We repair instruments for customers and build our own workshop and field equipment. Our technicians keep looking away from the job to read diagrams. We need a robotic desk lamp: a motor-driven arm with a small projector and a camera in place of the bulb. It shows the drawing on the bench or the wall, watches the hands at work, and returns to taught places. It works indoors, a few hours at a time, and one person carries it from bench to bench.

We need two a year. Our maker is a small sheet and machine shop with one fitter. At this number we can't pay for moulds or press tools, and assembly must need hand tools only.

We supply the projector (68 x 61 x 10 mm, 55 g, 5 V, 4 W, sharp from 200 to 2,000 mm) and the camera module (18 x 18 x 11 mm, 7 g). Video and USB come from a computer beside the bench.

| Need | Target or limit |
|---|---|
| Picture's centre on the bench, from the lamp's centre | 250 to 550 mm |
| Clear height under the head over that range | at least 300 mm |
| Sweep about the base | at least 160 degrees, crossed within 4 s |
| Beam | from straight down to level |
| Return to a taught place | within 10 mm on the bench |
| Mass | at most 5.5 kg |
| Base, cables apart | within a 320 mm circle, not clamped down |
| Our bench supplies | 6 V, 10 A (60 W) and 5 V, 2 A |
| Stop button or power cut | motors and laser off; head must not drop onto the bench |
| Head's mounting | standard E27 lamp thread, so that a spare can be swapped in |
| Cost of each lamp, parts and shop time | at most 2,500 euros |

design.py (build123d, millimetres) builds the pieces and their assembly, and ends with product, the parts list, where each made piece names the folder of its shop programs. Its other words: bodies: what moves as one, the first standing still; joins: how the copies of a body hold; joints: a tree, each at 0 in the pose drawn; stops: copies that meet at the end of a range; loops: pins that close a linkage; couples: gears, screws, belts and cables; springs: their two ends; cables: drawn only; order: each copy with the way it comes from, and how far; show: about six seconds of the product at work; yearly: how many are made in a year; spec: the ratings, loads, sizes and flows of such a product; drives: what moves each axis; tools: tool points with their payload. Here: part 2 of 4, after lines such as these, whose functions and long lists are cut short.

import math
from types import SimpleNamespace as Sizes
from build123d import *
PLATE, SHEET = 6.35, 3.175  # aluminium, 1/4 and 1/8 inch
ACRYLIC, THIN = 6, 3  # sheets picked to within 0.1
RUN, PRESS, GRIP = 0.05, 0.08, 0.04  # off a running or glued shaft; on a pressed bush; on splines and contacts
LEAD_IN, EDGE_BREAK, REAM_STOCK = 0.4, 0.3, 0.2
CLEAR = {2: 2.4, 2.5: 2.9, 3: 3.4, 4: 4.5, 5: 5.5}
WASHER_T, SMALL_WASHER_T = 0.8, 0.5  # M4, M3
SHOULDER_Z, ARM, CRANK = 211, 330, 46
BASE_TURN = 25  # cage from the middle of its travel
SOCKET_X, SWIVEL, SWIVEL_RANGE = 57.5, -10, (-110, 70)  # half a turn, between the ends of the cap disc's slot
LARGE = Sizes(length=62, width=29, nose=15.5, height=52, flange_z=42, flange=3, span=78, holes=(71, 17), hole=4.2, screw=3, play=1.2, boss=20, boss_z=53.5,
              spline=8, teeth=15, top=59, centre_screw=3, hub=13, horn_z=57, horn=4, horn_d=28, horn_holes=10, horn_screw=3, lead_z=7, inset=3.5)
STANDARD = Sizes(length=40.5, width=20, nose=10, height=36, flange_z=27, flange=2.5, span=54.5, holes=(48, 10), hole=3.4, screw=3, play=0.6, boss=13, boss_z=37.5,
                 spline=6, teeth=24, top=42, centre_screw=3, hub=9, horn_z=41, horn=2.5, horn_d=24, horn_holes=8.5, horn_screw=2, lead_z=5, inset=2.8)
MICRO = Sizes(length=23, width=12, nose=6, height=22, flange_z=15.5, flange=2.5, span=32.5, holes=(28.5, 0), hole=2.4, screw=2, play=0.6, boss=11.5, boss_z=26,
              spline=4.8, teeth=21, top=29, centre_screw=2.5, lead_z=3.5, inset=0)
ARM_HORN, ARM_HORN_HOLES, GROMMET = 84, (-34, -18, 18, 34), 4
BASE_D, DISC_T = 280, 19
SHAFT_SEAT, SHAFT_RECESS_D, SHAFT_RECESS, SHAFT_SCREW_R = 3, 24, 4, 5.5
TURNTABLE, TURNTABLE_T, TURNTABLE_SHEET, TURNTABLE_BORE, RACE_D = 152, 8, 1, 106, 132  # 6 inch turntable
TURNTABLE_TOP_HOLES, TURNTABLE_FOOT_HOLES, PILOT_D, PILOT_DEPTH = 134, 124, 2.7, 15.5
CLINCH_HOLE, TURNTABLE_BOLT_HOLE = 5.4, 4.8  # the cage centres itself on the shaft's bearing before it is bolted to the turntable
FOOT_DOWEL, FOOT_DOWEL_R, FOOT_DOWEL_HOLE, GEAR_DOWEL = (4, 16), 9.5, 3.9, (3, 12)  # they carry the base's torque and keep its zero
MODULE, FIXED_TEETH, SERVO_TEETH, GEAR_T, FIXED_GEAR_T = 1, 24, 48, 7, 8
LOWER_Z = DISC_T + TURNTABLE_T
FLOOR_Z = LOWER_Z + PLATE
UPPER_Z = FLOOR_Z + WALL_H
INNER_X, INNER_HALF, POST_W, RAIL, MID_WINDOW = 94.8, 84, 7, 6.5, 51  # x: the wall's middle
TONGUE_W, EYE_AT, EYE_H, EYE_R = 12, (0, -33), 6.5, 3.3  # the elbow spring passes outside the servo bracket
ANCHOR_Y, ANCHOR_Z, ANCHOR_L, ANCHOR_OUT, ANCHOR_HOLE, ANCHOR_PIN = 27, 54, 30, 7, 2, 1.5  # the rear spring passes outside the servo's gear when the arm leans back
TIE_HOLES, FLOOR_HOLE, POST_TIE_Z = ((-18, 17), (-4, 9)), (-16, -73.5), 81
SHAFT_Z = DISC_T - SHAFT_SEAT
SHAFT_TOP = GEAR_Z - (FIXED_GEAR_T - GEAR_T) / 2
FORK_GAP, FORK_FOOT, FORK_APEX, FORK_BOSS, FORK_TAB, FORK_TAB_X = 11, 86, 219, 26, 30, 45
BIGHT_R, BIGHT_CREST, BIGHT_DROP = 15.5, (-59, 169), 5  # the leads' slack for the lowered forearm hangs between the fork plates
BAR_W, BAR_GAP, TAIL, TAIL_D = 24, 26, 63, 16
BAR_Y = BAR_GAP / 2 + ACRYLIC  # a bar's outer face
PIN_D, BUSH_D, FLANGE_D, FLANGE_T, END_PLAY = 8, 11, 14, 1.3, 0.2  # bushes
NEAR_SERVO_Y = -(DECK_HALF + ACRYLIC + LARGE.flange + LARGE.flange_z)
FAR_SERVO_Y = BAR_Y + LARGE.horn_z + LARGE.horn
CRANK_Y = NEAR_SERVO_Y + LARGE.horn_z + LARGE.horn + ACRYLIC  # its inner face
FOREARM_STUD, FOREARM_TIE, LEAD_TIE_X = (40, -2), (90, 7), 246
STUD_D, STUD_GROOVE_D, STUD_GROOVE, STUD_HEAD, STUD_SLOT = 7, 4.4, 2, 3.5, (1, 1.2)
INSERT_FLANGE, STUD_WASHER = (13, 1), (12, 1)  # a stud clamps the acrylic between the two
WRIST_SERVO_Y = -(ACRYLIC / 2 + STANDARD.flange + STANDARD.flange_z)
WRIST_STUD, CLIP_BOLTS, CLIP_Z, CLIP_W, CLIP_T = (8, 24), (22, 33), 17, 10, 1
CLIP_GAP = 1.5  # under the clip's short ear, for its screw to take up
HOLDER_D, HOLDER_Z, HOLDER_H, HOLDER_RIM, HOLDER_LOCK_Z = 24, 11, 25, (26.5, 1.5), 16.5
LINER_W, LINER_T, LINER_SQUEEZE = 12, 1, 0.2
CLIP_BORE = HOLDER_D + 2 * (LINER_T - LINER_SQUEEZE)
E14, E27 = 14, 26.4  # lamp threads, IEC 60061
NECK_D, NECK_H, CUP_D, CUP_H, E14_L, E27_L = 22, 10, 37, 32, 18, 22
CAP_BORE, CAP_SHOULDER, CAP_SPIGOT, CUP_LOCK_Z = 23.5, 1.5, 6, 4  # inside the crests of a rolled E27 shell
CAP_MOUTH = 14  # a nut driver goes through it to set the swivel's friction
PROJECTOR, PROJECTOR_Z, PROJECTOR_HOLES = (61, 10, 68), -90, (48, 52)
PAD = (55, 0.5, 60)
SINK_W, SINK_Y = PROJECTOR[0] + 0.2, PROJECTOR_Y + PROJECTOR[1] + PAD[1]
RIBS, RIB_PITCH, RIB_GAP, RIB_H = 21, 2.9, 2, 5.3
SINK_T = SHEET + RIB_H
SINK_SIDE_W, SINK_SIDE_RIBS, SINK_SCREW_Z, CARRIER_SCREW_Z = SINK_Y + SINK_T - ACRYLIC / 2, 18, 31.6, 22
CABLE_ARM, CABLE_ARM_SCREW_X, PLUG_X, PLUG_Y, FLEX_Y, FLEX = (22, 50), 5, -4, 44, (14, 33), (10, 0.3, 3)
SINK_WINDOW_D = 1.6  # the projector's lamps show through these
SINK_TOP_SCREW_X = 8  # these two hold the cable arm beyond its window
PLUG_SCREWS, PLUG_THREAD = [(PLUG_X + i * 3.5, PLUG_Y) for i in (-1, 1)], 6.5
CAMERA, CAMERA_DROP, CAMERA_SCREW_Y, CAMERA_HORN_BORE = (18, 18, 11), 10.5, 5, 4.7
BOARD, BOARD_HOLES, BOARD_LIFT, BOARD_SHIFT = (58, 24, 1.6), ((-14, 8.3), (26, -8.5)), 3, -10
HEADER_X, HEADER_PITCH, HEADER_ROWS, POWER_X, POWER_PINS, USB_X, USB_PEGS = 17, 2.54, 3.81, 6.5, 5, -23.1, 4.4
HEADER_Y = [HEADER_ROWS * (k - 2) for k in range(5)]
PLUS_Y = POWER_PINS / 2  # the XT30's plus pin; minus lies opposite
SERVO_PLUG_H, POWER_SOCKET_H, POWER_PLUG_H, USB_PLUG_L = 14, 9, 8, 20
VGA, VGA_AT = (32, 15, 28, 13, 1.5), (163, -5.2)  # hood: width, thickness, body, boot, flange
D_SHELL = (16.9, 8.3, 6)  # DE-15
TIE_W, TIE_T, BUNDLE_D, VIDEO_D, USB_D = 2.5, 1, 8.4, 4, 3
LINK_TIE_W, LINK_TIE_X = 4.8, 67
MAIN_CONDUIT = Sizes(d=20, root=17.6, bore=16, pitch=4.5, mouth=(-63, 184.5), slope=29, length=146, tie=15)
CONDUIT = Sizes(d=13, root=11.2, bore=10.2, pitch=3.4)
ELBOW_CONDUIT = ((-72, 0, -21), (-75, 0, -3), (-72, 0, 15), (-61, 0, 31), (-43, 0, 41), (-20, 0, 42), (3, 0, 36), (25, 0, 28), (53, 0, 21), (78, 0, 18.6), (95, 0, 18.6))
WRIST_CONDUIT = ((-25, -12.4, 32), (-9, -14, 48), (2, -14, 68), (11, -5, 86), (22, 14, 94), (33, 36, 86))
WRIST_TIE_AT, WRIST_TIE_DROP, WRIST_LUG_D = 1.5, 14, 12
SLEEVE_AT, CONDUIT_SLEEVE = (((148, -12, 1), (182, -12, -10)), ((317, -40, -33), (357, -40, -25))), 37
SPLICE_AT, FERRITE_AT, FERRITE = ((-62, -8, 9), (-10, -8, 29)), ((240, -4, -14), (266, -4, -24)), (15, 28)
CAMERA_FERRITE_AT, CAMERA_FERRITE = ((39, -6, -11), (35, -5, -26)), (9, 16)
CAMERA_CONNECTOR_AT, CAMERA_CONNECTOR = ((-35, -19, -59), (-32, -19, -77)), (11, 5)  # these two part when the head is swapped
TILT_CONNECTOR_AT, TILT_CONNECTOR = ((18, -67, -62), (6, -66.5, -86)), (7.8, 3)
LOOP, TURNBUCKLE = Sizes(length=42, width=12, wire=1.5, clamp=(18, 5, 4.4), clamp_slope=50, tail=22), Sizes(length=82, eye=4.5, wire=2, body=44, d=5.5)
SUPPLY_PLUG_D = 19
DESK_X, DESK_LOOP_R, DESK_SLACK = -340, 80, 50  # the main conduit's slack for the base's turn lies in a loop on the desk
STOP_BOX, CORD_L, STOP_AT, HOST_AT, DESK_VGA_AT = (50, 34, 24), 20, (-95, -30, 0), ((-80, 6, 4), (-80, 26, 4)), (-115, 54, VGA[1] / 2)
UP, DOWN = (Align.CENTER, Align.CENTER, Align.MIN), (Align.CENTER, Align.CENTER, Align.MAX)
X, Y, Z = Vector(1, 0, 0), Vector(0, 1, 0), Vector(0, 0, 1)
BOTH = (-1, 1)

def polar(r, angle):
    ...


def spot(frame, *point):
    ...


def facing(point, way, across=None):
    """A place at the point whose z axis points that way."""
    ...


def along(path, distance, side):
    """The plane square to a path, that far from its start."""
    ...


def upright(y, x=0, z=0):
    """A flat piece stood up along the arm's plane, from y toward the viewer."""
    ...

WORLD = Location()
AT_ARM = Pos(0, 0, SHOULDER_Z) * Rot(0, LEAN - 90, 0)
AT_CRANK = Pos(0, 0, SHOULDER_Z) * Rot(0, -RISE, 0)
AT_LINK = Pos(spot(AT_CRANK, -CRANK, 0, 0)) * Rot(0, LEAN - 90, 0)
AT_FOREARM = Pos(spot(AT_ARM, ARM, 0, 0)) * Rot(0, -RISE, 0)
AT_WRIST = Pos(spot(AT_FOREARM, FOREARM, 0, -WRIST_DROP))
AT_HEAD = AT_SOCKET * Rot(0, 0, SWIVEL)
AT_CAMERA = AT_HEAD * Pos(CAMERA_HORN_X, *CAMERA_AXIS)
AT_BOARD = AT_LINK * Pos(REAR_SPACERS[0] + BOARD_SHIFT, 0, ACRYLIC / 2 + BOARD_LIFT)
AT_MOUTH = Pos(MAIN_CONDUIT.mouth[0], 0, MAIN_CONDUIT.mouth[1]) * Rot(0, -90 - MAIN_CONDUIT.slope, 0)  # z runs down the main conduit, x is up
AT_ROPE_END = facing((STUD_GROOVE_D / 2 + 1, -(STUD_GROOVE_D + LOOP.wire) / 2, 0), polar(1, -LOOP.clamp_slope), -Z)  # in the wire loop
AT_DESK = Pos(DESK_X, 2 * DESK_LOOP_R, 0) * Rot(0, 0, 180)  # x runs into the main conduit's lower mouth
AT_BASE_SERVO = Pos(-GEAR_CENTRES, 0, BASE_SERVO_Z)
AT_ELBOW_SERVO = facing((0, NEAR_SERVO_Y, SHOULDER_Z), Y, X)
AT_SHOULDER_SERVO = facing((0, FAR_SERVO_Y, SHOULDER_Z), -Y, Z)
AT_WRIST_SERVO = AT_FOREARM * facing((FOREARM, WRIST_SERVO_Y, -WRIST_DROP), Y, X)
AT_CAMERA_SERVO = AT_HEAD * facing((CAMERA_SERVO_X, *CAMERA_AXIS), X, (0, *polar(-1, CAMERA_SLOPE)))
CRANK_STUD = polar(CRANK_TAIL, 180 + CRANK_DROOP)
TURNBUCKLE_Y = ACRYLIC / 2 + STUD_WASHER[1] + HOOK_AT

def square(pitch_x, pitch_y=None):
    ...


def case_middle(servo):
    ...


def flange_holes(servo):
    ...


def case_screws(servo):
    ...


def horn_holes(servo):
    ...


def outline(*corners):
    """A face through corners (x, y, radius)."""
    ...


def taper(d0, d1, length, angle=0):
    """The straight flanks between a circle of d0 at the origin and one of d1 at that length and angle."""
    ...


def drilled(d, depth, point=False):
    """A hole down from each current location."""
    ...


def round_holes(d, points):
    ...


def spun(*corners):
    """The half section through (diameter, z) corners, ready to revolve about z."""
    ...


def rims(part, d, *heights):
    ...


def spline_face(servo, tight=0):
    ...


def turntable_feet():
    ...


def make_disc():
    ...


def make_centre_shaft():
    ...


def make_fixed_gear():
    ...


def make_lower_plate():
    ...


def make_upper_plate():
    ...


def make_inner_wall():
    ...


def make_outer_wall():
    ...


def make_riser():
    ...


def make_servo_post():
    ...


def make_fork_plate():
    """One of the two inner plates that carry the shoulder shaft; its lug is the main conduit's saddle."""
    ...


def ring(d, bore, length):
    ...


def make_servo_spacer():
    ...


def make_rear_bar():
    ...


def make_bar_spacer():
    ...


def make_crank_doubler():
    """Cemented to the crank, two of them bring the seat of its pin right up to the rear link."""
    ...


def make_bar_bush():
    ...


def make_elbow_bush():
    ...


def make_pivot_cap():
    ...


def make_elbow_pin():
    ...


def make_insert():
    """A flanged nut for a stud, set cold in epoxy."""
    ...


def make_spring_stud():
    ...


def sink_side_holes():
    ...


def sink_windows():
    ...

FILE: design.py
def make_sink_side():
    """x runs from the carrier's front to the tips of the back's ribs."""
    with BuildPart() as sink:
        with Locations((SINK_SIDE_W / 2, 0, 0)):
            Box(SINK_SIDE_W, PROJECTOR[2], SHEET, align=UP)
        with Locations((SINK_SIDE_W - SINK_SIDE_RIBS / 2, 0, SHEET)), GridLocations(0, RIB_PITCH, 1, RIBS):
            Box(SINK_SIDE_RIBS, RIB_PITCH - RIB_GAP, RIB_H, align=UP)
        with Locations(*[(x, y, SHEET) for x, y in sink_side_holes()]):
            drilled(CLEAR[2], SHEET)
        with Locations(*[(x, y, SHEET) for x, y in sink_windows()]):
            drilled(SINK_WINDOW_D, SHEET)
    return sink.part


def cable_arm_screws():
    return [(i * x, y) for x, y in ((CABLE_ARM_SCREW_X, ACRYLIC), (SINK_TOP_SCREW_X, SINK_Y + SINK_T / 2)) for i in BOTH]


def make_cable_arm():
    with BuildPart() as arm:
        with BuildSketch():
            with Locations((0, ACRYLIC / 2 + CABLE_ARM[1] / 2)):
                RectangleRounded(*CABLE_ARM, 2)
            with Locations((0, FLEX_Y[0])):
                RectangleRounded(FLEX[0] + 3, 4, 1, mode=Mode.SUBTRACT)
            round_holes(CLEAR[2], cable_arm_screws())
            round_holes(CLEAR[2], PLUG_SCREWS)
        extrude(amount=THIN)
    return arm.part


def make_servo_board():
    with BuildPart() as board:
        with BuildSketch():
            RectangleRounded(*BOARD[:2], 1)
            round_holes(2.7, BOARD_HOLES)
            round_holes(1, [(HEADER_X + k * HEADER_PITCH, y) for k in (-1, 0, 1) for y in HEADER_Y])
            round_holes(2.7, [(POWER_X, i * POWER_PINS / 2) for i in BOTH])
            round_holes(0.9, [(USB_X, i * USB_PEGS / 2) for i in BOTH])
        extrude(amount=BOARD[2])
    return board.part


def make_board_pillar():
    return ring(5.5, CLEAR[2.5], BOARD_LIFT)


# ================================================================ bought units
def make_turntable_foot():
    with BuildPart() as plate:
        with BuildSketch():
            RectangleRounded(TURNTABLE, TURNTABLE, 3)
            Circle(TURNTABLE_BORE / 2, mode=Mode.SUBTRACT)
            round_holes(4, square(TURNTABLE_FOOT_HOLES))
        extrude(amount=TURNTABLE_SHEET)
        revolve(spun((TURNTABLE_BORE, 1), (RACE_D, 1), (RACE_D - 4, 4), (TURNTABLE_BORE + 2, 4), (TURNTABLE_BORE + 2, 5.1), (TURNTABLE_BORE + 6, 5.1),
                     (TURNTABLE_BORE + 6, 6), (TURNTABLE_BORE, 6)), Axis.Z)
    return plate.part


def make_turntable_top():
    under = TURNTABLE_T - TURNTABLE_SHEET
    with BuildPart() as plate:
        with BuildSketch(Plane.XY.offset(under)):
            RectangleRounded(TURNTABLE, TURNTABLE, 3)
            Circle(TURNTABLE_BORE / 2 + 7, mode=Mode.SUBTRACT)
            round_holes(CLINCH_HOLE, square(TURNTABLE_TOP_HOLES))  # opened for the clinch nuts
        extrude(amount=TURNTABLE_SHEET)
        revolve(spun((TURNTABLE_BORE + 2.2, 4), (RACE_D - 4, 4), (RACE_D, under), (TURNTABLE_BORE + 14, under), (TURNTABLE_BORE + 8, 5), (TURNTABLE_BORE + 2.2, 5)), Axis.Z)
    return plate.part


def servo_case(servo):
    middle = case_middle(servo)
    with BuildPart() as case:
        with BuildSketch(), Locations((middle, 0)):
            RectangleRounded(servo.length, servo.width, 1.5)
        extrude(amount=servo.height)
        chamfer(case.faces().sort_by(Axis.Z)[0].edges() + case.faces().sort_by(Axis.Z)[-1].edges(), 0.5)
        for z in (servo.lead_z, servo.flange_z - 3):  # seams of the three-part case
            with BuildSketch(Plane.XY.offset(z)), Locations((middle, 0)):
                Rectangle(servo.length + 1, servo.width + 1)
                RectangleRounded(servo.length - 0.6, servo.width - 0.6, 1.2, mode=Mode.SUBTRACT)
            extrude(amount=0.4, mode=Mode.SUBTRACT)
        with BuildSketch(Plane.XY.offset(servo.flange_z)):
            with Locations((middle, 0)):
                RectangleRounded(servo.span, servo.width - 1, 2)
            round_holes(servo.hole, flange_holes(servo))
        extrude(amount=servo.flange)
        with Locations((0, 0, servo.height)):
            Cylinder(servo.boss / 2, servo.boss_z - servo.height, align=UP)
        with Locations((0, 0, servo.boss_z)):
            drilled(servo.spline + RUN, 6)
        if servo is not MICRO:
            for x, width, height in ((0, servo.width / 4, 5), (GROMMET, 4, 3.5)):
                with BuildSketch(Plane.YZ.offset(servo.nose + x)), Locations((0, servo.lead_z)):
                    RectangleRounded(width, height, 1)
            loft()
            with BuildSketch(Plane.XZ):  # gusset under the rear flange
                add(outline((servo.nose - servo.length, servo.flange_z, 0), (middle - servo.span / 2 + 2, servo.flange_z, 0), (servo.nose - servo.length, servo.flange_z - 8, 0)))
            extrude(amount=1, both=True)
            with Locations(*[facing((x, y, 0), -Z) for x, y in case_screws(servo)]):
                drilled(4.2, 1.7)
                drilled(2, 19)
    return case.part


def servo_output(servo):
    with BuildPart() as output:
        with Locations((0, 0, servo.boss_z)):
            Cylinder(servo.spline / 2, 6, align=DOWN)
        with BuildSketch(Plane.XY.offset(servo.boss_z)):
            add(spline_face(servo))
        extrude(amount=servo.top - servo.boss_z)
        with Locations((0, 0, servo.top)):
            drilled(servo.centre_screw, 7)
    return output.part


def servo_horn(servo, length=None):
    """A disc, or a double arm of that length; it lies in its servo's frame."""
    with BuildPart() as horn:
        with BuildSketch(Plane.XY.offset(servo.horn_z)):
            if length:
                Circle(10)
                for angle in (0, 180):
                    add(taper(20, 12, length / 2 - 6, angle))
                    with Locations(polar(length / 2 - 6, angle)):
                        Circle(6)
            else:
                Circle(servo.horn_d / 2)
            round_holes(CLEAR[servo.horn_screw], [(x, 0) for x in ARM_HORN_HOLES] if length else horn_holes(servo))
        extrude(amount=servo.horn)
        if not length:
            chamfer(rims(horn, servo.horn_d, servo.horn_z + servo.horn), EDGE_BREAK)
        with Locations((0, 0, servo.horn_z)):
            Cylinder(servo.hub / 2, servo.horn_z - servo.boss_z - 0.5, align=DOWN)
        with BuildSketch(Plane.XY.offset(servo.boss_z)):
            add(spline_face(servo, GRIP))
        extrude(amount=servo.top - servo.boss_z, mode=Mode.SUBTRACT)
        with Locations((0, 0, servo.horn_z + servo.horn)):
            drilled(CLEAR[servo.centre_screw], servo.horn)
    return horn.part


def make_pipe_clip():
    """About the holder's axis; its ears point to -x. The long one lies on the wrist plate, the short one stands off it."""
    with BuildPart() as clip:
        with BuildSketch():
            Circle(CLIP_BORE / 2 + CLIP_T)
            Circle(CLIP_BORE / 2, mode=Mode.SUBTRACT)
            with Locations((0, CLIP_GAP / 2)):
                Rectangle(CLIP_BORE, SHEET + CLIP_GAP, align=(Align.MAX, Align.CENTER), mode=Mode.SUBTRACT)
        extrude(amount=CLIP_W / 2, both=True)
        for bolt, y in zip(CLIP_BOLTS, (-SHEET / 2, SHEET / 2 + CLIP_GAP + CLIP_T)):
            tip = bolt - SOCKET_X - CLIP_W / 2
            with BuildSketch(Plane.XZ.offset(-y)):
                add(outline((tip, -CLIP_W / 2, 4), (0, -CLIP_W / 2, 0), (0, CLIP_W / 2, 0), (tip, CLIP_W / 2, 4)))
            extrude(amount=CLIP_T)
        Hole(CLIP_BORE / 2)
        with Locations(*[facing((x - SOCKET_X, 0, 0), Y) for x in CLIP_BOLTS]):
            Hole(CLEAR[4] / 2)
    return clip.part


def make_clip_liner():
    """At its free thickness: the screw in the clip's short ear squeezes it onto the holder."""
    with BuildPart() as liner:
        Cylinder(CLIP_BORE / 2, LINER_W)
        Hole(CLIP_BORE / 2 - LINER_T)
        with Locations((0, CLIP_GAP / 2, 0)):
            Box(CLIP_BORE, SHEET + CLIP_GAP, LINER_W, align=(Align.MAX, Align.CENTER, Align.CENTER), mode=Mode.SUBTRACT)
    return liner.part


def make_lamp_holder():
    with BuildPart() as holder:
        Cylinder(HOLDER_D / 2, HOLDER_H - 3, align=UP)
        fillet(rims(holder, HOLDER_D, HOLDER_H - 3), 1.5)
        Box(18, 12, HOLDER_H, align=UP)  # terminal cover, with a notch for each wire
        with Locations(*[(x, y, HOLDER_H) for x, y in square(18, 0)]):
            Box(6, 5, 2, align=DOWN, mode=Mode.SUBTRACT)
        with Locations((0, 0, HOLDER_LOCK_Z + 3)), PolarLocations(HOLDER_D / 2, 4, 45):
            Box(2, 3, 10, mode=Mode.SUBTRACT)  # grip flutes
        with Locations((0, 0, CLIP_Z + LINER_W / 2 - HOLDER_Z)):
            Cylinder(HOLDER_RIM[0] / 2, HOLDER_RIM[1], align=UP)  # it hangs in the clip by this rim
        with Locations((0, 0, E14_L + 2)):
            drilled(E14, E14_L + 2)
        with Locations(facing((-HOLDER_D / 2, 0, HOLDER_LOCK_Z), -X)):
            drilled(3, HOLDER_D / 2)
    return holder.part


def make_socket_adapter():
    """z = 0 is its mouth."""
    with BuildPart() as adapter:
        revolve(spun((0, 0), (CUP_D, 0), (CUP_D, CUP_H - 7), (NECK_D + 2, CUP_H), (E14, CUP_H), (E14, CUP_H + NECK_H + E14_L), (0, CUP_H + NECK_H + E14_L)), Axis.Z)
        fillet(rims(adapter, CUP_D, CUP_H - 7), 5)
        fillet(rims(adapter, CUP_D, 0), 1)
        with Locations((0, 0, E27_L + 2)):
            drilled(E27, E27_L + 2)
        with Locations(facing((CUP_D / 2, 0, CUP_LOCK_Z), X)):
            drilled(3, CUP_D / 2)  # tapped for the screw that locks the head in
    return adapter.part


def make_screw_cap():
    with BuildPart() as cap:  # the rolled thread is drawn solid, from its inner to its outer crests
        revolve(spun((CAP_BORE, 0), (E27, 0), (E27, E27_L - 4), (CAP_MOUTH, E27_L), (CAP_MOUTH, E27_L - 0.5), (CAP_BORE, E27_L - 4)), Axis.Z)
    return cap.part


def flex_socket():
    Box(FLEX[0], FLEX[1] - GRIP, FLEX[2], align=DOWN, mode=Mode.SUBTRACT)


def make_projector():
    width, thickness, height = PROJECTOR
    with BuildPart() as projector:
        Box(width, thickness, height)
        fillet(projector.edges().filter_by(Axis.Y), 1.5)
        with Locations((0, 0, -height / 2)):
            Box(16, 6, 1.5, align=UP, mode=Mode.SUBTRACT)  # beam window
        with Locations((0, 0, height / 2)):
            flex_socket()
        with Locations(*[facing((x, -thickness / 2, z), -Y) for x, z in square(*PROJECTOR_HOLES)]):
            drilled(2, 5.5)
    return projector.part


def make_thermal_pad():
    with BuildPart() as pad:
        Box(*PAD)
    return pad.part


def make_projector_plug():
    """Video and 5 V to flex adapter; it stands on the cable arm."""
    with BuildPart() as plug:
        with BuildSketch(), Locations((0, (FLEX_Y[1] + PLUG_Y) / 2 + 1)):
            RectangleRounded(CABLE_ARM[0], PLUG_Y - FLEX_Y[1] + 10, 2)
        extrude(amount=FLEX[2] + 1)
        with BuildSketch(), Locations((PLUG_X, PLUG_Y)):
            RectangleRounded(14, 11, 4)
        extrude(amount=30)
        with Locations((0, FLEX_Y[1], FLEX[2] + 1)):
            flex_socket()
        with Locations(*[facing((x, y, 0), -Z) for x, y in PLUG_SCREWS]):
            drilled(2, PLUG_THREAD)
    return plug.part


def make_flex_lead():
    """z = 0 is the projector's top."""
    width, thickness, grip = FLEX
    middle, span, crown = sum(FLEX_Y) / 2, FLEX_Y[1] - FLEX_Y[0], THIN + grip + 2
    with BuildPart() as lead:
        with BuildSketch(Plane.YZ):
            with Locations((middle, crown)):
                Circle((span + thickness) / 2)
                Circle((span - thickness) / 2, mode=Mode.SUBTRACT)
                Rectangle(2 * span, span, align=(Align.CENTER, Align.MAX), mode=Mode.SUBTRACT)
            for y, leg in zip(FLEX_Y, (crown + grip, grip + 1)):
                with Locations((y, crown)):
                    Rectangle(thickness, leg, align=(Align.CENTER, Align.MAX))
        extrude(amount=width / 2, both=True)
    return lead.part


def make_camera():
    """The lens looks down; x = 0 is the face on the horn."""
    width, _, height = CAMERA
    with BuildPart() as camera:
        with Locations((width / 2, 0, 0)):
            Box(*CAMERA)
            chamfer(camera.edges().group_by(Axis.X)[-1], 1.5)
            with Locations((0, 0, -height / 2)):
                Cylinder(6.5, 2, align=DOWN)
                Cylinder(4, 7, align=DOWN)
                with Locations((0, 0, -7)):
                    Cylinder(5.2, 2, align=DOWN)  # focus ring
                with Locations((0, 0, -8)):
                    drilled(5, 1)
        with Locations((4, -6, height / 2)):
            Cylinder(1.5, 2, align=UP)  # lamp
        with BuildSketch(Plane.XZ), Locations((width + 2, 1.5)):  # the sensor's flex loop
            Circle(5)
            Circle(4.6, mode=Mode.SUBTRACT)
        extrude(amount=4, both=True)
        with Locations(*[facing((0, i * CAMERA_SCREW_Y, 0), -X) for i in BOTH]):
            drilled(2, 6)
    return camera.part


def make_anchor_bolt():
    with BuildPart() as bolt:
        add(screw("ISO4762", 6, ANCHOR_L))
        with Locations((0, 0, -ANCHOR_L)):
            Box(7, 2, 6, align=UP, mode=Mode.SUBTRACT)
        with Locations(facing((0, 0, ANCHOR_HOLE - ANCHOR_L), Y)):
            Cylinder(ANCHOR_PIN / 2, 4)
    return bolt.part


def make_eye_bolt():
    with BuildPart() as bolt:
        Cylinder(2, PLATE - 0.35, align=DOWN)
        Cylinder(3.5, EYE_H - 3.5, align=UP)
        with Locations(facing((0, 0, EYE_H), X)):
            Torus(EYE_R, 1)
    return bolt.part


def make_wire_loop():
    """Wire rope; x = 0 is the inside of its rear bend."""
    with BuildPart() as loop:
        with BuildLine() as path:
            small, large = STUD_GROOVE_D / 2 + LOOP.wire / 2, LOOP.width / 2
            eyes = LOOP.length + LOOP.wire - small - large
            lean = math.degrees(math.acos((small - large) / eyes))
            rear, front = Vector(STUD_GROOVE_D / 2, 0), Vector(STUD_GROOVE_D / 2 + eyes, 0)
            ThreePointArc(rear + polar(small, lean), rear + polar(small, 180), rear + polar(small, -lean))
            Line(rear + polar(small, -lean), front + polar(large, -lean))
            ThreePointArc(front + polar(large, -lean), front + polar(large, 0), front + polar(large, lean))
            Line(front + polar(large, lean), rear + polar(small, lean))
        wire = path.wire()
        sweep(Face(Wire.make_circle(LOOP.wire / 2, Plane(wire @ 0, z_dir=wire % 0))), wire)
        with Locations(AT_ROPE_END):
            Cylinder(LOOP.wire / 2 - 0.01, LOOP.clamp[0] + 5, align=UP)
        with Locations(facing((-LOOP.wire / 2, 0, 0), polar(1, -100))):
            Cylinder(LOOP.wire / 2 - 0.1, LOOP.tail, align=UP)
    return loop.part


def make_rope_clamp():
    """Duplex clamp on one of the rope's ends, which runs along z."""
    length, width, thickness = LOOP.clamp
    with BuildPart() as clamp:
        with Locations((0, 0, 4 + length / 2)):
            Box(thickness, width, length)
            fillet(clamp.edges().filter_by(Axis.Z), 1.2)
            with Locations(*[facing((0, 0, i * length / 4), Y) for i in BOTH]):
                Cylinder(1.7, 4.5, align=UP)
            Hole(LOOP.wire / 2 - 0.01)
    return clamp.part


def make_turnbuckle():
    """x = 0 and its length are the insides of the two eyes."""
    length, eye, wire = TURNBUCKLE.length, TURNBUCKLE.eye, TURNBUCKLE.wire
    with BuildPart() as turnbuckle:
        with Locations(facing((length / 2, 0, 0), X)):
            Cylinder(TURNBUCKLE.d / 2, TURNBUCKLE.body)
            chamfer(turnbuckle.edges().filter_by(GeomType.CIRCLE), 1)
            Cylinder(1.25, length - 2 * eye - 0.6)
            Box(TURNBUCKLE.d + 1, 2.8, TURNBUCKLE.body - 14, mode=Mode.SUBTRACT)
        with Locations((eye / 2, 0, 0), (length - eye / 2, 0, 0)):
            Torus((eye + wire) / 2, wire / 2, rotation=(0, 0, 90))
    return turnbuckle.part


def vga_hood(male):
    """x = 0 is the face that mates, the cable leaves toward +x."""
    width, thickness, hood, boot, shell = VGA
    with BuildPart() as plug:
        with BuildSketch(Plane.XZ):
            add(outline((shell, -width / 2, 1), (hood - 8, -width / 2, 3), (hood, -7, 2), (hood, 7, 2), (hood - 8, width / 2, 3), (shell, width / 2, 1)))
        extrude(amount=thickness / 2, both=True)
        Box(shell, 9, width - 3, align=(Align.MIN, Align.CENTER, Align.CENTER))
        for k in range(4):  # ribbed boot
            with Locations(facing((hood + k * boot / 4, 0, 0), X)):
                Cylinder(4 - 0.4 * k, boot / 4, align=UP)
                Cylinder(5.4 - 0.5 * k, boot / 6, align=UP)
        with Locations(*[facing((hood - 9, 0, i * 12.5), X) for i in BOTH]):
            Cylinder(2.8, 10, align=UP)  # thumb screws
        with BuildSketch(Plane.YZ):
            Trapezoid(D_SHELL[0], D_SHELL[1] - GRIP * male, 80, rotation=90)
        extrude(amount=D_SHELL[2] if male else -D_SHELL[2] + 0.5, mode=Mode.SUBTRACT if male else Mode.ADD)
    return plug.part


def make_vga_plug():
    return vga_hood(male=True)


def make_vga_socket():
    return vga_hood(male=False)


def ferrite(d, length, lead_d):
    """Moulded onto its lead."""
    with BuildPart() as core:
        Cylinder(d / 2, length)
        fillet(core.edges().filter_by(GeomType.CIRCLE), 1.5)
        Hole(lead_d / 2)
    return core.part


def make_ferrite():
    return ferrite(*FERRITE, VIDEO_D)


def make_camera_ferrite():
    return ferrite(*CAMERA_FERRITE, USB_D)


def make_splice():
    """In-line 5 V plug and socket under tape."""
    length = math.dist(*SPLICE_AT)
    with BuildPart() as splice:
        for z, width, thickness in ((0, 4, 4), (5, 7, 6), (14, 13, 8), (30, 13, 8), (38, 11, 8), (length - 6, 11, 8), (length, 5, 5)):
            with BuildSketch(Plane.XY.offset(z)):
                Ellipse(width / 2 + 0.1, thickness / 2)
        loft(ruled=True)
    return splice.part


def connector(ends, width, thickness):
    """In-line plug and socket, pushed together; the socket's end is at z = 0."""
    length = math.dist(*ends)
    with BuildPart() as pair:
        Box(width, thickness, length, align=UP)
        Box(width + 1, thickness + 1, 0.55 * length, align=UP)
    return pair.part


def make_camera_connector():
    return connector(CAMERA_CONNECTOR_AT, *CAMERA_CONNECTOR)


def make_tilt_connector():
    return connector(TILT_CONNECTOR_AT, *TILT_CONNECTOR)


def corrugated(points, size):
    path, side = Spline(*points), conduit_side(points)
    ribs = round(path.length / size.pitch)
    section = lambda u, d: Face(Wire.make_circle(d / 2, along(path, u * path.length, side)))
    with BuildPart() as conduit:
        loft([section((k + f) / ribs, d) for k in range(ribs) for f, d in ((0, size.root), (0.2, size.d), (0.65, size.d), (0.85, size.root))] + [section(1, size.root)], ruled=True)
        loft([section(k / ribs, size.bore) for k in range(ribs + 1)], ruled=True, mode=Mode.SUBTRACT)
    return conduit.part


def conduit_side(points):
    """Square to the plane in which a conduit arches."""
    first, middle, last = (Vector(points[k]) for k in (0, len(points) // 2, -1))
    return (middle - first).cross(last - middle).normalized()


def straight_conduit(length, size):
    ribs = round(length / size.pitch)
    crest = [(d, (k + f) * length / ribs) for k in range(ribs) for f, d in ((0, size.root), (0.2, size.d), (0.65, size.d), (0.85, size.root))]
    with BuildPart() as conduit:
        revolve(spun(*crest, (size.root, length), (size.bore, length), (size.bore, 0)), Axis.Z)
    return conduit.part


def make_main_conduit():
    return straight_conduit(MAIN_CONDUIT.length, MAIN_CONDUIT)


def make_conduit_sleeve():
    return straight_conduit(CONDUIT_SLEEVE, CONDUIT)


def make_elbow_conduit():
    return corrugated(ELBOW_CONDUIT, CONDUIT)


def make_wrist_conduit():
    return corrugated(WRIST_CONDUIT, CONDUIT)


def cable_tie(held, head, width=TIE_W):
    with BuildPart() as tie:
        with BuildSketch():
            add(held)
            offset(amount=TIE_T)
            with Locations(head):
                Rectangle(4, 4)
            add(held, mode=Mode.SUBTRACT)
        extrude(amount=width / 2, both=True)
    return tie.part


def make_main_tie():
    r, half = MAIN_CONDUIT.d / 2, FORK_GAP / 2 + ACRYLIC
    under = -math.sqrt(MAIN_CONDUIT.d**2 - FORK_GAP**2) / 2 - 4.2
    return cable_tie(outline((under, -half, 0), (r, -half, r), (r, half, r), (under, half, 0)), (r + 1.9, 0))


def make_elbow_tie():
    r, half, under, top = CONDUIT.d / 2, ACRYLIC / 2, FOREARM_TIE[1] + 1.1, ELBOW_CONDUIT[-1][2] + CONDUIT.d / 2
    return cable_tie(outline((-half, under, 0), (half, under, 0), (half, BAR_W / 2, 0), (r, BAR_W / 2 + 2.8, 0), (r, top, r - 0.1), (-r, top, r - 0.1),
                             (-r, BAR_W / 2 + 2.8, 0), (-half, BAR_W / 2, 0)), (-r - 1.9, BAR_W / 2 + 5))


def make_plug_tie():
    inner, half, low, high = -BAR_GAP / 2, BAR_W / 2, VGA_AT[1] - VGA[0] / 2, VGA_AT[1] + VGA[0] / 2
    return cable_tie(outline((-BAR_Y, -half, 0), (inner, low, 0), (inner + VGA[1], low, 0), (inner + VGA[1], high, 0), (inner, half, 0), (-BAR_Y, half, 0)), (-BAR_Y - 1.9, 6))


def make_lead_tie():
    half, top, bottom = ACRYLIC / 2, 3.1, -24.2
    return cable_tie(outline((half, bottom, 0), (half, top, 0), (-half, top, 0), (-21, -12, 4), (-21, bottom, 3)), (-half - 2, top + 1))


def make_conduit_tie():
    r, near, far = CONDUIT.d / 2, WRIST_CONDUIT[0][1] + ACRYLIC / 2, WRIST_CONDUIT[0][1] - ACRYLIC / 2 - 0.05
    hole, edge = 1.1 - WRIST_TIE_DROP, WRIST_LUG_D / 2 - WRIST_TIE_DROP
    return cable_tie(outline((hole, far, 0), (edge, far, 0), (r, -5, 3), (r, r, r - 0.1), (-4, r, 4), (hole, near + 0.5, 0)), (r + 1.9, -1))


def make_link_tie():
    """Round the rear link, over the servo board."""
    return cable_tie(Face.make_rect(2 * BAR_Y, BAR_W), (-BAR_Y - 1.9, 2 - BAR_W / 2), LINK_TIE_W)


def make_post_tie():
    """Holds the base servo's lead to a post of the rear inner wall."""
    x, y = PLATE / 2, POST_W / 2
    return cable_tie(outline((-x, -y, 0), (x, -y, 0), (x + 3, -1.5, 1), (x + 3, 1.5, 1), (x, y, 0), (-x, y, 0)), (0, -y - 1.9))


def make_head_tie():
    """Holds the camera's lead under its bracket; the origin is the middle of the hole."""
    half, top, edge, bottom = THIN / 2, -1.1, -5, -9.5
    return cable_tie(outline((-half, top, 0), (-half, edge, 0), (-3.5, bottom, 1), (3.5, bottom, 1), (half, edge, 0), (half, top, 0)), (0, bottom - 1.9))


def make_neck_tie():
    return cable_tie(Face(Wire.make_circle(NECK_D / 2)), (NECK_D / 2 + 1.9, 0))


def make_bundle_tie():
    return cable_tie(Face(Wire.make_circle(BUNDLE_D / 2)), (BUNDLE_D / 2 + 1.9, 0))


def make_servo_header():
    with BuildPart() as header:
        Box(3 * HEADER_PITCH, 2.5, 2.5, align=UP)
        with Locations((0, 0, -3)), GridLocations(HEADER_PITCH, 0, 3, 1):
            Box(0.64, 0.64, 11.5, align=UP)
    return header.part


def make_servo_plug():
    with BuildPart() as plug:
        Box(3 * HEADER_PITCH + 0.2, 2.5, SERVO_PLUG_H, align=UP)
        chamfer(plug.edges().filter_by(Axis.Z).group_by(Axis.Y)[-1], 0.6)  # the headers are bare, but plus is the middle pin: a plug turned round does no harm
        with GridLocations(HEADER_PITCH, 0, 3, 1):
            Box(0.64 - GRIP, 0.64 - GRIP, 6.5, align=UP, mode=Mode.SUBTRACT)
    return plug.part


def keyed_oblong(width, length):
    """XT30: square at the plus end, which lies toward PLUS_Y, and bevelled at the minus end."""
    w, l, bevel = width / 2, length / 2, 1.2
    return outline((w, l, 0), (-w, l, 0), (-w, bevel - l, 0), (bevel - w, -l, 0), (w - bevel, -l, 0), (w, bevel - l, 0))


def make_power_socket():
    with BuildPart() as socket:
        extrude(keyed_oblong(5.2, 10.2), POWER_SOCKET_H)
        extrude(keyed_oblong(4, 9).moved(Pos(0, 0, POWER_SOCKET_H)), -5, mode=Mode.SUBTRACT)
        with Locations(*square(0, POWER_PINS)):
            Cylinder(1.2, 3, align=DOWN)
    return socket.part


def make_power_plug():
    with BuildPart() as plug:
        extrude(keyed_oblong(5.2, 10.2), POWER_PLUG_H)
        extrude(keyed_oblong(4 + GRIP, 9), -4.8)
    return plug.part


def make_usb_socket():
    """Mini-B; its mouth is at x = 0 and faces -x."""
    with BuildPart() as socket:
        Box(9, 7.7, 4, align=(Align.MIN, Align.CENTER, Align.MIN))
        with Locations((0, 0, 2)):
            Box(13, 6.8, 3, mode=Mode.SUBTRACT)
    return socket.part


def usb_plug(shell, hood):
    with BuildPart() as plug:
        Box(USB_PLUG_L, *hood, align=(Align.MAX, Align.CENTER, Align.CENTER))
        fillet(plug.edges().filter_by(Axis.X), 1.5)
        Box(*shell, align=(Align.MIN, Align.CENTER, Align.CENTER))
    return plug.part


def make_usb_plug():
    return usb_plug((7, 6.8, 3 + GRIP), (10.5, 7.5))


def make_host_plug():
    return usb_plug((12, 12, 4.5), (16, 8))  # USB A


def make_supply_plug():
    with BuildPart() as plug:  # four-pin XLR
        with Locations(facing((0, 0, 0), -X)):
            Cylinder(SUPPLY_PLUG_D / 2, 45, align=UP)
            Cylinder(7.9, 63, align=UP)
    return plug.part


def make_stop_switch():
    with BuildPart() as box:  # in the supply cord
        Box(*STOP_BOX, align=UP)
        fillet(box.edges().filter_by(Axis.Z), 5)
        with Locations((0, 0, STOP_BOX[2])):
            drilled(12, 10)
    return box.part


def make_stop_button():
    with BuildPart() as button:
        revolve(spun((0, -6), (12, -6), (12, 4), (24, 5), (24, 9), (16, 12), (0, 12)), Axis.Z)
    return button.part


# ================================================================ standard parts
HEADS = {"ISO7380": {3: (5.7, 1.65, 2), 4: (7.6, 2.2, 2.5), 5: (9.5, 2.75, 3)}, "ISO4762": {6: (10, 6, 5)}, "ISO10642": {3: (6.72, 1.86, 2)},
         "ISO7045": {2: (4, 1.6, 0), 2.5: (5, 2.1, 0), 3: (5.6, 2.4, 0), 4: (8, 3.1, 0)}, "TAPPING": {3.9: (7.4, 3.24, 0)}, "ISO4026": {3: (3, 0, 1.5)}}  # diameter, height, key


def screw(kind, size, length):
    d, height, key = HEADS[kind][size]
    head = {"ISO7380": [(size, 0), (d, 0), (d, 0.15 * height), (0.8 * d, 0.65 * height), (0.45 * d, height)],
            "ISO4762": [(size, 0), (d, 0), (d, 0.9 * height), (0.9 * d, height)],
            "ISO10642": [(size, -height), (d, 0)],
            "ISO4026": [(size, 0)]}.get(kind, [(size, 0), (d, 0), (d, 0.45 * height), (0.85 * d, 0.8 * height), (0.6 * d, height)])
    tip = [(0.7, -length), (size, 0.8 * size - length)] if kind == "TAPPING" else [(0.76 * size, -length), (size, 0.12 * size - length)]
    top = head[-1][1]
    with BuildPart() as part:
        revolve(spun((0, -length), *tip, *head, (0, top)), Axis.Z)
        with BuildSketch(Plane.XY.offset(top)):
            if key:
                RegularPolygon(key / 2, 6, major_radius=False)
            else:
                Rectangle(0.5 * d, 0.12 * d)
                Rectangle(0.12 * d, 0.5 * d)
        extrude(amount=-max(0.55 * height, 0.35 * size), mode=Mode.SUBTRACT)
    return part.part


def nut(size, flats, height, insert=0):
    with BuildPart() as part:
        with BuildSketch():
            RegularPolygon(flats / 2, 6, major_radius=False)
        extrude(amount=height)
        if insert:
            Cylinder(0.46 * flats, height + insert, align=UP)
        Hole(size / 2)
    return part.part


def dowel(d, length):
    with BuildPart() as pin:
        Cylinder(d / 2, length, align=UP)
        chamfer(rims(pin, d, 0, length), d / 10)
    return pin.part


def make_turntable_nut():
    """Self-clinching, M4."""
    with BuildPart() as clinch:
        Cylinder(7.9 / 2, 2, align=UP)
        Cylinder(CLINCH_HOLE / 2, 0.9, align=DOWN)
        Hole(4 / 2)
    return clinch.part


def washer(bore, d, thickness):
    with BuildPart() as part:
        Cylinder(d / 2, thickness, align=UP)
        Hole(bore / 2)
    return part.part

# Steel screws get thread locker, but not next to acrylic, which it crazes: there they have a lock nut or a dab of varnish.
SCREWS = {"Shaft screw": ("ISO7380", 4, 20), "Turntable screw": ("TAPPING", 3.9, 16), "Turntable bolt": ("ISO7380", 4, 10), "Floor screw": ("ISO7380", 3, 12),
          "Roof screw": ("ISO10642", 3, 12), "Gear screw": ("ISO7380", 3, 14), "Deck screw": ("ISO7380", 3, 12), "Servo screw": ("ISO7380", 3, 8),
          "Spacer screw": ("ISO7380", 3, 25), "Horn screw": ("ISO7380", 3, 10), "Spline screw": ("ISO7380", 3, 6), "Case screw": ("ISO7045", 2, 16),
          "Set screw": ("ISO4026", 3, 4), "Pivot screw": ("ISO7045", 4, 8), "Flange screw": ("ISO7380", 3, 14), "Board screw": ("ISO7045", 2.5, 10),
          "Clip screw": ("ISO7380", 4, 14), "Swivel screw": ("ISO7380", 5, 25), "Slide screw": ("ISO7045", 4, 18), "Short screw": ("ISO7045", 2, 5),
          "Head screw": ("ISO7045", 2, 8), "Projector screw": ("ISO7045", 2, 10), "Horn cap screw": ("ISO7045", 2.5, 6),
          "Holder screw": ("ISO7045", 3, 6), "Socket screw": ("ISO4026", 3, 5)}


# ================================================================ cable ways
def way(body, frame, *points):
    return [(body, spot(frame, *p)) for p in points]


def headings(points):
    steps = [b - a for a, b in zip(points, points[1:])]
    return [steps[0].normalized(), *((a / a.length**2 + b / b.length**2).normalized() for a, b in zip(steps, steps[1:])), steps[-1].normalized()]


def beside(run, across, out, side=Y):
    """The same run, shifted to one lead's place in a bundle."""
    points = [p for _, p in run]
    return [(body, p + side * across + h.cross(side).normalized() * out) for (body, p), h in zip(run, headings(points))]


def through(body, frame, points, step=11):
    """Along a conduit's middle."""
    path = Spline(*points)
    count = round(path.length / step)
    return way(body, frame, *[tuple(path @ (k / count)) for k in range(count + 1)])


def straight(body, frame, ends, *distances):
    """Points on the line through the ends, that far from the first."""
    a, b = (Vector(p) for p in ends)
    return way(body, frame, *[tuple(a + (b - a).normalized() * s) for s in distances])


def cable(d, finish, run):
    return {"d": d, "finish": finish, "through": [[body, [round(v, 2) for v in p], [round(v, 3) for v in h]] for (body, p), h in zip(run, headings([p for _, p in run]))]}


def finer(run, step=5):
    """The same run with points between its own, but for the spans that cross a joint."""
    ways, points = headings([p for _, p in run]), run[:1]
    for (body, a), (next_body, b), u, v in zip(run, run[1:], ways, ways[1:]):
        length = (b - a).length
        count = max(1, round(length / step)) if body == next_body else 1
        curve = Bezier(a, a + u * length / 3, b - v * length / 3, b)
        points += [(next_body, curve @ ((k + 1) / count)) for k in range(count)]
    return points


def lead(run, colours, d=1.25, twisted=False, ends=None):
    """Cores laid side by side, or twisted a quarter turn from point to point; with ends, each goes on to a pin of its own."""
    run = finer(run) if twisted else run
    cores, across = [[] for _ in colours], Vector(0.3, 1, 0.2)
    for n, ((body, p), h) in enumerate(zip(run, headings([p for _, p in run]))):
        across = (across - h * across.dot(h)).normalized()
        for k, core in enumerate(cores):
            u, v = polar(0.58 * d, 360 * k / len(cores) + 90 * n * twisted)
            core.append((body, p + across * u + h.cross(across) * v))
    return [cable(d, colour + " plastic", core + (ends[k] if ends else [])) for k, (colour, core) in enumerate(zip(colours, cores))]


def plugged(k):
    top = BOARD[2] + 2.5 + SERVO_PLUG_H
    return way("rear link", AT_BOARD, (HEADER_X, HEADER_Y[k], top), (HEADER_X, HEADER_Y[k], top + 3))


def servo_end(body, frame, servo):
    exit_x = servo.nose + (0 if servo is MICRO else GROMMET)
    return way(body, frame, (exit_x + 2, 0, servo.lead_z), (exit_x, 0, servo.lead_z))


TRUNK = way("cage", AT_MOUTH, *[(0, 0, z) for z in (MAIN_CONDUIT.length + 4, MAIN_CONDUIT.length / 2, 4)])
DESK_LOOP = way("base", Pos(DESK_X - DESK_SLACK, DESK_LOOP_R, MAIN_CONDUIT.d / 2), (DESK_SLACK, DESK_LOOP_R, 0), (DESK_SLACK - 7, DESK_LOOP_R, 0),
                *[(*polar(DESK_LOOP_R, angle), 0) for angle in range(90, 271, 30)], (DESK_SLACK - 7, -DESK_LOOP_R, 0))
DROOP = way("base", WORLD, (DESK_X + 16, 0, 11), (DESK_X + 52, 0, 23), (DESK_X + 95, 0, 68))
FORK_SLACK = (way("cage", upright(0, *BIGHT_CREST), *[polar(BIGHT_R, angle) for angle in range(90, -1, -30)])
              + way("cage", upright(0, *BIGHT_CREST) * Pos(2 * BIGHT_R, -BIGHT_DROP), *[polar(BIGHT_R, angle) for angle in range(180, 361, 30)])
              + way("cage", WORLD, (-14, 0, 188.5), (-14.5, 0, 198)))
BUNDLE = way("rear link", AT_LINK, (123, 7, -19), (146, 7, -14), (169, 7, -10), (190, 7, -11), (225, 7, -17))
OVER_ELBOW = through("forearm", AT_FOREARM, ELBOW_CONDUIT)
SLEEVE_RUNS = [straight("forearm", AT_FOREARM, ends, -3, CONDUIT_SLEEVE / 2, CONDUIT_SLEEVE + 3) for ends in SLEEVE_AT]
OVER_WRIST = through("forearm", AT_WRIST, WRIST_CONDUIT)
WRIST_SIDE = conduit_side(WRIST_CONDUIT)
PLUG_TOP = PROJECTOR_Z + PROJECTOR[2] / 2 + THIN + 30
WRIST_DROP_RUN = way("forearm", AT_WRIST, (41, 49, 69)) + way("head", AT_HEAD, (-11, PLUG_Y + 1, 25), (PLUG_X, PLUG_Y, PLUG_TOP + 12), (PLUG_X, PLUG_Y, PLUG_TOP))
VGA_Y, VGA_L = VGA[1] / 2 - BAR_GAP / 2, VGA[2] + VGA[3]


def from_desk(end, across, out):
    """From a plug on the desk up the main conduit, under the crank pin's lowest place and round the guide pin."""
    x, y, z = end
    return way("base", AT_DESK, end, (x + 8, y, z)) + beside(DESK_LOOP, out, -across, Z) + beside(DROOP + TRUNK + FORK_SLACK, across, out)


def to_forearm(across, out):
    """Up the lower arm, over the elbow and through the first sleeve."""
    middle = way("forearm", AT_FOREARM, (112, -3, 16.5), (130, -9.5, 9))
    return beside(BUNDLE, across * 0.8, out * 0.8), beside(OVER_ELBOW + middle + SLEEVE_RUNS[0], across, out)


def cables():
    """The leads' slack lies in a bight between the fork plates, in loops behind the rear link, and in loops that hang free round the head.
    Beyond their last ties, wrist and swivel take at most 215 of the 255 mm of the camera servo's lead, 125 of the camera's 158 and 190 of the projector's 235.
    The camera's tilt takes 36 of the 48 mm between the head tie and the camera."""
    stop_x = STOP_AT[0] + STOP_BOX[0] / 2
    climb = lambda y: way("lower arm", AT_ARM, (20, y, 20), (48, y, 13), (72, y, 14))
    to_mouth = lambda y: way("rear link", AT_LINK, (250, y, -17), (272, y, -12))
    sag = lambda y, z: way("forearm", AT_FOREARM, (212, y, z), (240, y, z - 1))
    video_in = from_desk((DESK_VGA_AT[0] + VGA_L, *DESK_VGA_AT[1:]), 0, -3.1) + way("lower arm", AT_ARM, (16, -2, 20), (34, -3, 10), (48, -4.5, -6), (68, VGA_Y, VGA_AT[1] - 4),
                                                                                  (100, VGA_Y, VGA_AT[1]), (VGA_AT[0] - VGA_L, VGA_Y, VGA_AT[1]))
    video_on = (way("lower arm", AT_ARM, (VGA_AT[0] + VGA_L, VGA_Y, VGA_AT[1]), (217, VGA_Y, -6)) + straight("lower arm", AT_ARM, FERRITE_AT, -6, 0, FERRITE[1], FERRITE[1] + 3)
                + way("lower arm", AT_ARM, (282, -3, -23), (290, -2, -9), (282, 0, 7), (267, 2, 18), (261, 2.5, 33)) + to_forearm(2.6, 0)[1] + sag(-9, -16)
                + way("forearm", AT_FOREARM, (268, -10, -5)) + beside(OVER_WRIST + WRIST_DROP_RUN, 1.8, 0, WRIST_SIDE))
    five_in = (from_desk((stop_x, STOP_AT[1] + 6, 10), 3.7, -1.6) + climb(8) + beside(BUNDLE, 1.6, 1.6)
               + way("rear link", AT_LINK, (248, 3, -26), (270, -3, -33), (287, -6, -24), (292, -8, -6), (299, -8, 10), (313, -8, 20)) + straight("forearm", AT_FOREARM, SPLICE_AT, -3, 0))
    five_on = (straight("forearm", AT_FOREARM, SPLICE_AT[::-1], 0, -4) + way("forearm", AT_FOREARM, (10, -8.5, 31), (40, -8.5, 26), (75, -8.5, 23), (104, -8.5, 23), (125, -9, 17))
               + beside(SLEEVE_RUNS[0], 0.5, -3.2) + sag(-13, -13) + way("forearm", AT_FOREARM, (266, -14, -1)) + beside(OVER_WRIST + WRIST_DROP_RUN, -2.2, 0, WRIST_SIDE))
    bundle, arch = to_forearm(-1.6, 2.4)
    camera_usb = (from_desk((HOST_AT[0][0] + USB_PLUG_L, *HOST_AT[0][1:]), 3.6, 1.4) + climb(5) + bundle + to_mouth(2) + arch + sag(-15, -21)
                  + way("forearm", AT_FOREARM, (268, -20, -25), (292, -33, -31)) + beside(SLEEVE_RUNS[1], 1.5, -1)
                  + way("wrist", AT_WRIST, (57, -31, -4), (78, -16, 6), (82, -9, 22), (70, -6, 42), (59, 3, 55), (61, 20, 54), (69, 27, 38), (75, 22, 19), (75, 7, 6), (63, -6, 3), (49, -8, 0))
                  + straight("wrist", AT_WRIST, CAMERA_FERRITE_AT, -2, 0, CAMERA_FERRITE[1], CAMERA_FERRITE[1] + 2)
                  + way("head", AT_HEAD, (-29, -21, -44)) + straight("head", AT_HEAD, CAMERA_CONNECTOR_AT, -3, 0))
    camera_usb_on = (straight("head", AT_HEAD, CAMERA_CONNECTOR_AT[::-1], 0, -3)
                  + way("head", AT_HEAD, (-23, -22, -90), (-12, -28, -94), (-2, -30, -93), (6, -27, -91), (10, -20.5, -89.5))
                  + way("head", AT_HEAD, (11, -15, -89.5), (14, -9.5, -90.5), (21, -6.5, -92), (28, -9.5, -94), (31, -17, -95.5))  # a bight beyond the tie, for the camera's tilt
                  + way("camera", AT_CAMERA, (THIN + CAMERA[0] / 2, CAMERA[1] / 2 + 2, -CAMERA_DROP), (THIN + CAMERA[0] / 2, CAMERA[1] / 2, -CAMERA_DROP)))
    usb_end = -BOARD[0] / 2 - USB_PLUG_L - 1
    board_usb = (from_desk((HOST_AT[1][0] + USB_PLUG_L, *HOST_AT[1][1:]), 0, 3.4)
                 + way("rear link", AT_LINK, (24, 8, -9), (35, 9.5, 4), (35, 9.5, 20), (23, 8, 34), (5, 4, 35), (-5, 1, 23), (2, 0, 11.5))
                 + way("rear link", AT_BOARD, (usb_end - 3, 0, BOARD[2] + 2), (usb_end, 0, BOARD[2] + 2)))
    power_top = BOARD[2] + POWER_SOCKET_H + POWER_PLUG_H
    six_in = (from_desk((stop_x, STOP_AT[1] - 6, 10), -3.3, 0) + way("rear link", AT_LINK, (21, -8, -4), (28, -9.5, 14), (40, -7, 32), (57, -3, 41))
              + way("rear link", AT_BOARD, (POWER_X - 2, 0, power_top + 9)))
    power_pins = [way("rear link", AT_BOARD, (POWER_X, y, power_top + 2), (POWER_X, y, power_top)) for y in (PLUS_Y, -PLUS_Y)]
    cord = way("base", AT_DESK * Pos(STOP_AT), (-STOP_BOX[0] / 2, 0, SUPPLY_PLUG_D / 2), (-STOP_BOX[0] / 2 - CORD_L, 0, SUPPLY_PLUG_D / 2))
    elbow_lead = (plugged(0) + way("rear link", AT_LINK, (78, -9, 35), (71, -19, 31), (76, -26, 12), (82, -28, -8), (70, -36, -16), (56, -47, -13))
                  + way("cage", WORLD, (-13, -52, 241), (12, -68, 233), (26, -84, 222), (28, -91, 214)) + servo_end("cage", AT_ELBOW_SERVO, LARGE))
    base_lead = (plugged(1) + way("rear link", AT_LINK, (77, -5, 37), (62, -11, 42), (44, -14, 48), (29, -16, 63), (18, -22, 67), (15, -33, 57), (17, -43, 40))
                 + way("cage", WORLD, (-68, -45, 204), (-69, -45, 182), (-62, -43, 158), (-54, -36, 144), (-53, -35, 134), (-51, -36, 112), (-58, -38, 98), (-80, -50, 94),
                       (-90, -54.5, POST_TIE_Z), (-88, -52, 64), (-76, -38, 44), (-56, -23, 38), (-32, -18, 36), (-20, -16.6, 35), (-12.5, -12, 35), (-11, -5.5, 35))
                 + servo_end("cage", AT_BASE_SERVO, LARGE))
    shoulder_lead = (plugged(4) + way("rear link", AT_LINK, (77, 8, 36), (62, 17, 34), (46, 30, 25))
                     + way("cage", WORLD, (-56, 46, 240), (-42, 58, 229), (-22, 68, 232), (-9, 72, 241), (-2, 73, 239)) + servo_end("cage", AT_SHOULDER_SERVO, LARGE))
    over_board = lambda y: way("rear link", AT_LINK, (89, y, 34), (102, y + 2, 27), (110, y + 4, 8), (113, y + 6, -9))
    bundle, arch = to_forearm(-2.4, -1)
    wrist_lead = (plugged(2) + over_board(0) + bundle + to_mouth(0) + arch + sag(-14, -19) + way("forearm", AT_FOREARM, (266, -15, -19), (290, -21, -27), (312, -25, -30), (336, -27, -30), (345, -27.5, -24), (344, -27.5, -18))
                  + servo_end("forearm", AT_WRIST_SERVO, STANDARD))
    bundle, arch = to_forearm(-0.2, -3)
    camera_lead = (plugged(3) + over_board(2.5) + bundle + to_mouth(4) + arch + sag(-17, -20) + way("forearm", AT_FOREARM, (266, -22, -21), (290, -36, -28)) + beside(SLEEVE_RUNS[1], -2, 1)
                   + way("wrist", AT_WRIST, (49, -42, -8), (59, -46, -21)) + straight("head", AT_HEAD, TILT_CONNECTOR_AT, -3, 0))
    tilt_lead = (straight("head", AT_HEAD, TILT_CONNECTOR_AT[::-1], 0, -3) + way("head", AT_HEAD, (-4, -56, -97))
                   + servo_end("head", AT_CAMERA_SERVO, MICRO))
    black = "black rubber"
    return [*[cable(VIDEO_D, black, run) for run in (video_in, video_on)], *lead(five_in, ("black", "black"), 1.4), *lead(five_on, ("black", "black"), 1.4), cable(USB_D, black, camera_usb), cable(USB_D, black, camera_usb_on),
            cable(USB_D, black, board_usb), *lead(six_in, ("red", "black"), 1.9, ends=power_pins), cable(6, black, cord),
            cable(MAIN_CONDUIT.root, "black plastic", DESK_LOOP + DROOP + TRUNK[:1]),  # the conduits' flexing ends have no ribs
            cable(CONDUIT.root, "black plastic", OVER_WRIST[-1:] + WRIST_DROP_RUN),
            *lead(elbow_lead, ("yellow", "red", "black"), twisted=True), *lead(wrist_lead, ("yellow", "red", "black")), *lead(base_lead, ("white", "red", "black")),
            *lead(shoulder_lead, ("white", "red", "black")), *lead(camera_lead, ("white", "red", "black")),
            *lead(tilt_lead, ("white", "red", "black"))]


# ================================================================ assembly
def on(frame, points, z, way=Z):
    """Places over a frame's points at that height, their z axes that way."""
    return [frame * facing((x, y, z), way) for x, y in points]


def along_y(frame, x, y, z, sign):
    return frame * facing((x, y, z), Y * sign, X)


def between(frame, ends):
    a, b = (Vector(p) for p in ends)
    return frame * facing(a, b - a, (b - a).cross(Y))


def tie_place(run, k):
    points = [p for _, p in run]
    heading = headings(points)[k]
    return facing(points[k], heading, heading.cross(Y))


if __name__ == "__main__":
    fastener = {name: screw(*size) for name, size in SCREWS.items()}
    inner_wall, outer_wall, riser, post, fork_plate, rear_bar = make_inner_wall(), make_outer_wall(), make_riser(), make_servo_post(), make_fork_plate(), make_rear_bar()
    bar_spacer, bar_bush, elbow_bush, cap, elbow_pin = make_bar_spacer(), make_bar_bush(), make_elbow_bush(), make_pivot_cap(), make_elbow_pin()
    servo_spacer, spring_stud, sink_side, pillar, anchor = make_servo_spacer(), make_spring_stud(), make_sink_side(), make_board_pillar(), make_anchor_bolt()
    large_case, large_output, disc_horn = servo_case(LARGE), servo_output(LARGE), servo_horn(LARGE)
    vga_plug, conduit_sleeve, bundle_tie, header, servo_plug, host_plug = make_vga_plug(), make_conduit_sleeve(), make_bundle_tie(), make_servo_header(), make_servo_plug(), make_host_plug()
    anchor_nut, clip_nut, turntable_nut, flange_nut, small_nut = nut(6, 10, 5.2), nut(4, 7, 3.2, 1.8), make_turntable_nut(), nut(3, 5.5, 2.4, 1.6), nut(2, 4, 1.6)
    m4_washer, m3_washer, stud_washer = washer(4.3, 9, WASHER_T), washer(3.2, 7, SMALL_WASHER_T), washer(4.3, *STUD_WASHER)
    insert, doubler, foot_dowel = make_insert(), make_crank_doubler(), dowel(*FOOT_DOWEL)

    large_servos = (AT_BASE_SERVO, AT_ELBOW_SERVO, AT_SHOULDER_SERVO)
    bolted_servos = ((AT_ELBOW_SERVO, LARGE), (AT_WRIST_SERVO, STANDARD))
    shoulder_horn = along_y(AT_ARM, 0, FAR_SERVO_Y, 0, -1)
    elbow_horn = along_y(AT_CRANK, 0, NEAR_SERVO_Y, 0, 1)
    wrist_horn = along_y(AT_WRIST, 0, WRIST_SERVO_Y, 0, 1)
    elbow_pins = [(AT_ARM, ARM), (AT_LINK, ARM)]
    pin_ends = [along_y(frame, x, i * BAR_Y, 0, i) for frame, x in elbow_pins for i in BOTH] + [along_y(AT_LINK, 0, BAR_Y + FLANGE_T + END_PLAY, 0, 1)]
    pin_ends.append(along_y(AT_CRANK, -CRANK, CRANK_Y - ACRYLIC, 0, -1))
    sink_sides = [AT_HEAD * facing((i * SINK_W / 2, ACRYLIC / 2, PROJECTOR_Z), X * i, Y) for i in BOTH]
    at_cable_arm = AT_HEAD * Pos(0, 0, PROJECTOR_Z + PROJECTOR[2] / 2)
    at_usb = AT_BOARD * Pos(-BOARD[0] / 2, 0, BOARD[2])
    at_loop = AT_FOREARM * upright(TURNBUCKLE_Y, FOREARM_STUD[0] - STUD_GROOVE_D / 2, FOREARM_STUD[1])
    stud_places = [along_y(AT_ARM, -TAIL, BAR_Y, 0, 1), along_y(AT_CRANK, CRANK_STUD[0], CRANK_Y, CRANK_STUD[1], 1),
                   along_y(AT_FOREARM, FOREARM_STUD[0], ACRYLIC / 2, FOREARM_STUD[1], 1)]
    on_stud_washer = Pos(0, 0, STUD_WASHER[1])
    slide_y = -ACRYLIC / 2 - ACRYLIC

    assembly = Compound(children=[
        Location() * make_disc(),  # Disc-1
        Pos(0, 0, SHAFT_Z) * make_centre_shaft(),  # Centre shaft-1
        *[place * foot_dowel for place in on(WORLD, square(2 * FOOT_DOWEL_R, 0), SHAFT_Z - FOOT_DOWEL[1] / 2)],  # Foot dowel
        Pos(0, SHAFT_SCREW_R, SHAFT_TOP - GEAR_DOWEL[1] / 2) * dowel(*GEAR_DOWEL),  # Gear dowel-1
        *[place * m4_washer for place in on(WORLD, square(0, 2 * SHAFT_SCREW_R), SHAFT_RECESS, -Z)],  # Shaft washer
        *[place * fastener["Shaft screw"] for place in on(WORLD, square(0, 2 * SHAFT_SCREW_R), SHAFT_RECESS - WASHER_T, -Z)],  # Shaft screw
        Pos(0, 0, SHAFT_TOP) * make_fixed_gear(),  # Fixed gear-1
        *[place * fastener["Gear screw"] for place in on(WORLD, square(2 * SHAFT_SCREW_R, 0), SHAFT_TOP + FIXED_GEAR_T)],  # Gear screw
        Pos(0, 0, DISC_T) * Rot(0, 0, -BASE_TURN) * make_turntable_foot(),  # Turntable foot-1
        Pos(0, 0, DISC_T) * make_turntable_top(),  # Turntable top-1
        *[place * fastener["Turntable screw"] for place in on(WORLD, turntable_feet(), DISC_T + TURNTABLE_SHEET)],  # Turntable screw
        *[place * fastener["Turntable bolt"] for place in on(WORLD, square(TURNTABLE_TOP_HOLES), FLOOR_Z)],  # Turntable bolt
        *[place * turntable_nut for place in on(WORLD, square(TURNTABLE_TOP_HOLES), LOWER_Z - TURNTABLE_SHEET, -Z)],  # Turntable nut
        Pos(0, 0, LOWER_Z) * make_lower_plate(),  # Lower plate-1
        Pos(0, 0, UPPER_Z) * make_upper_plate(),  # Upper plate-1
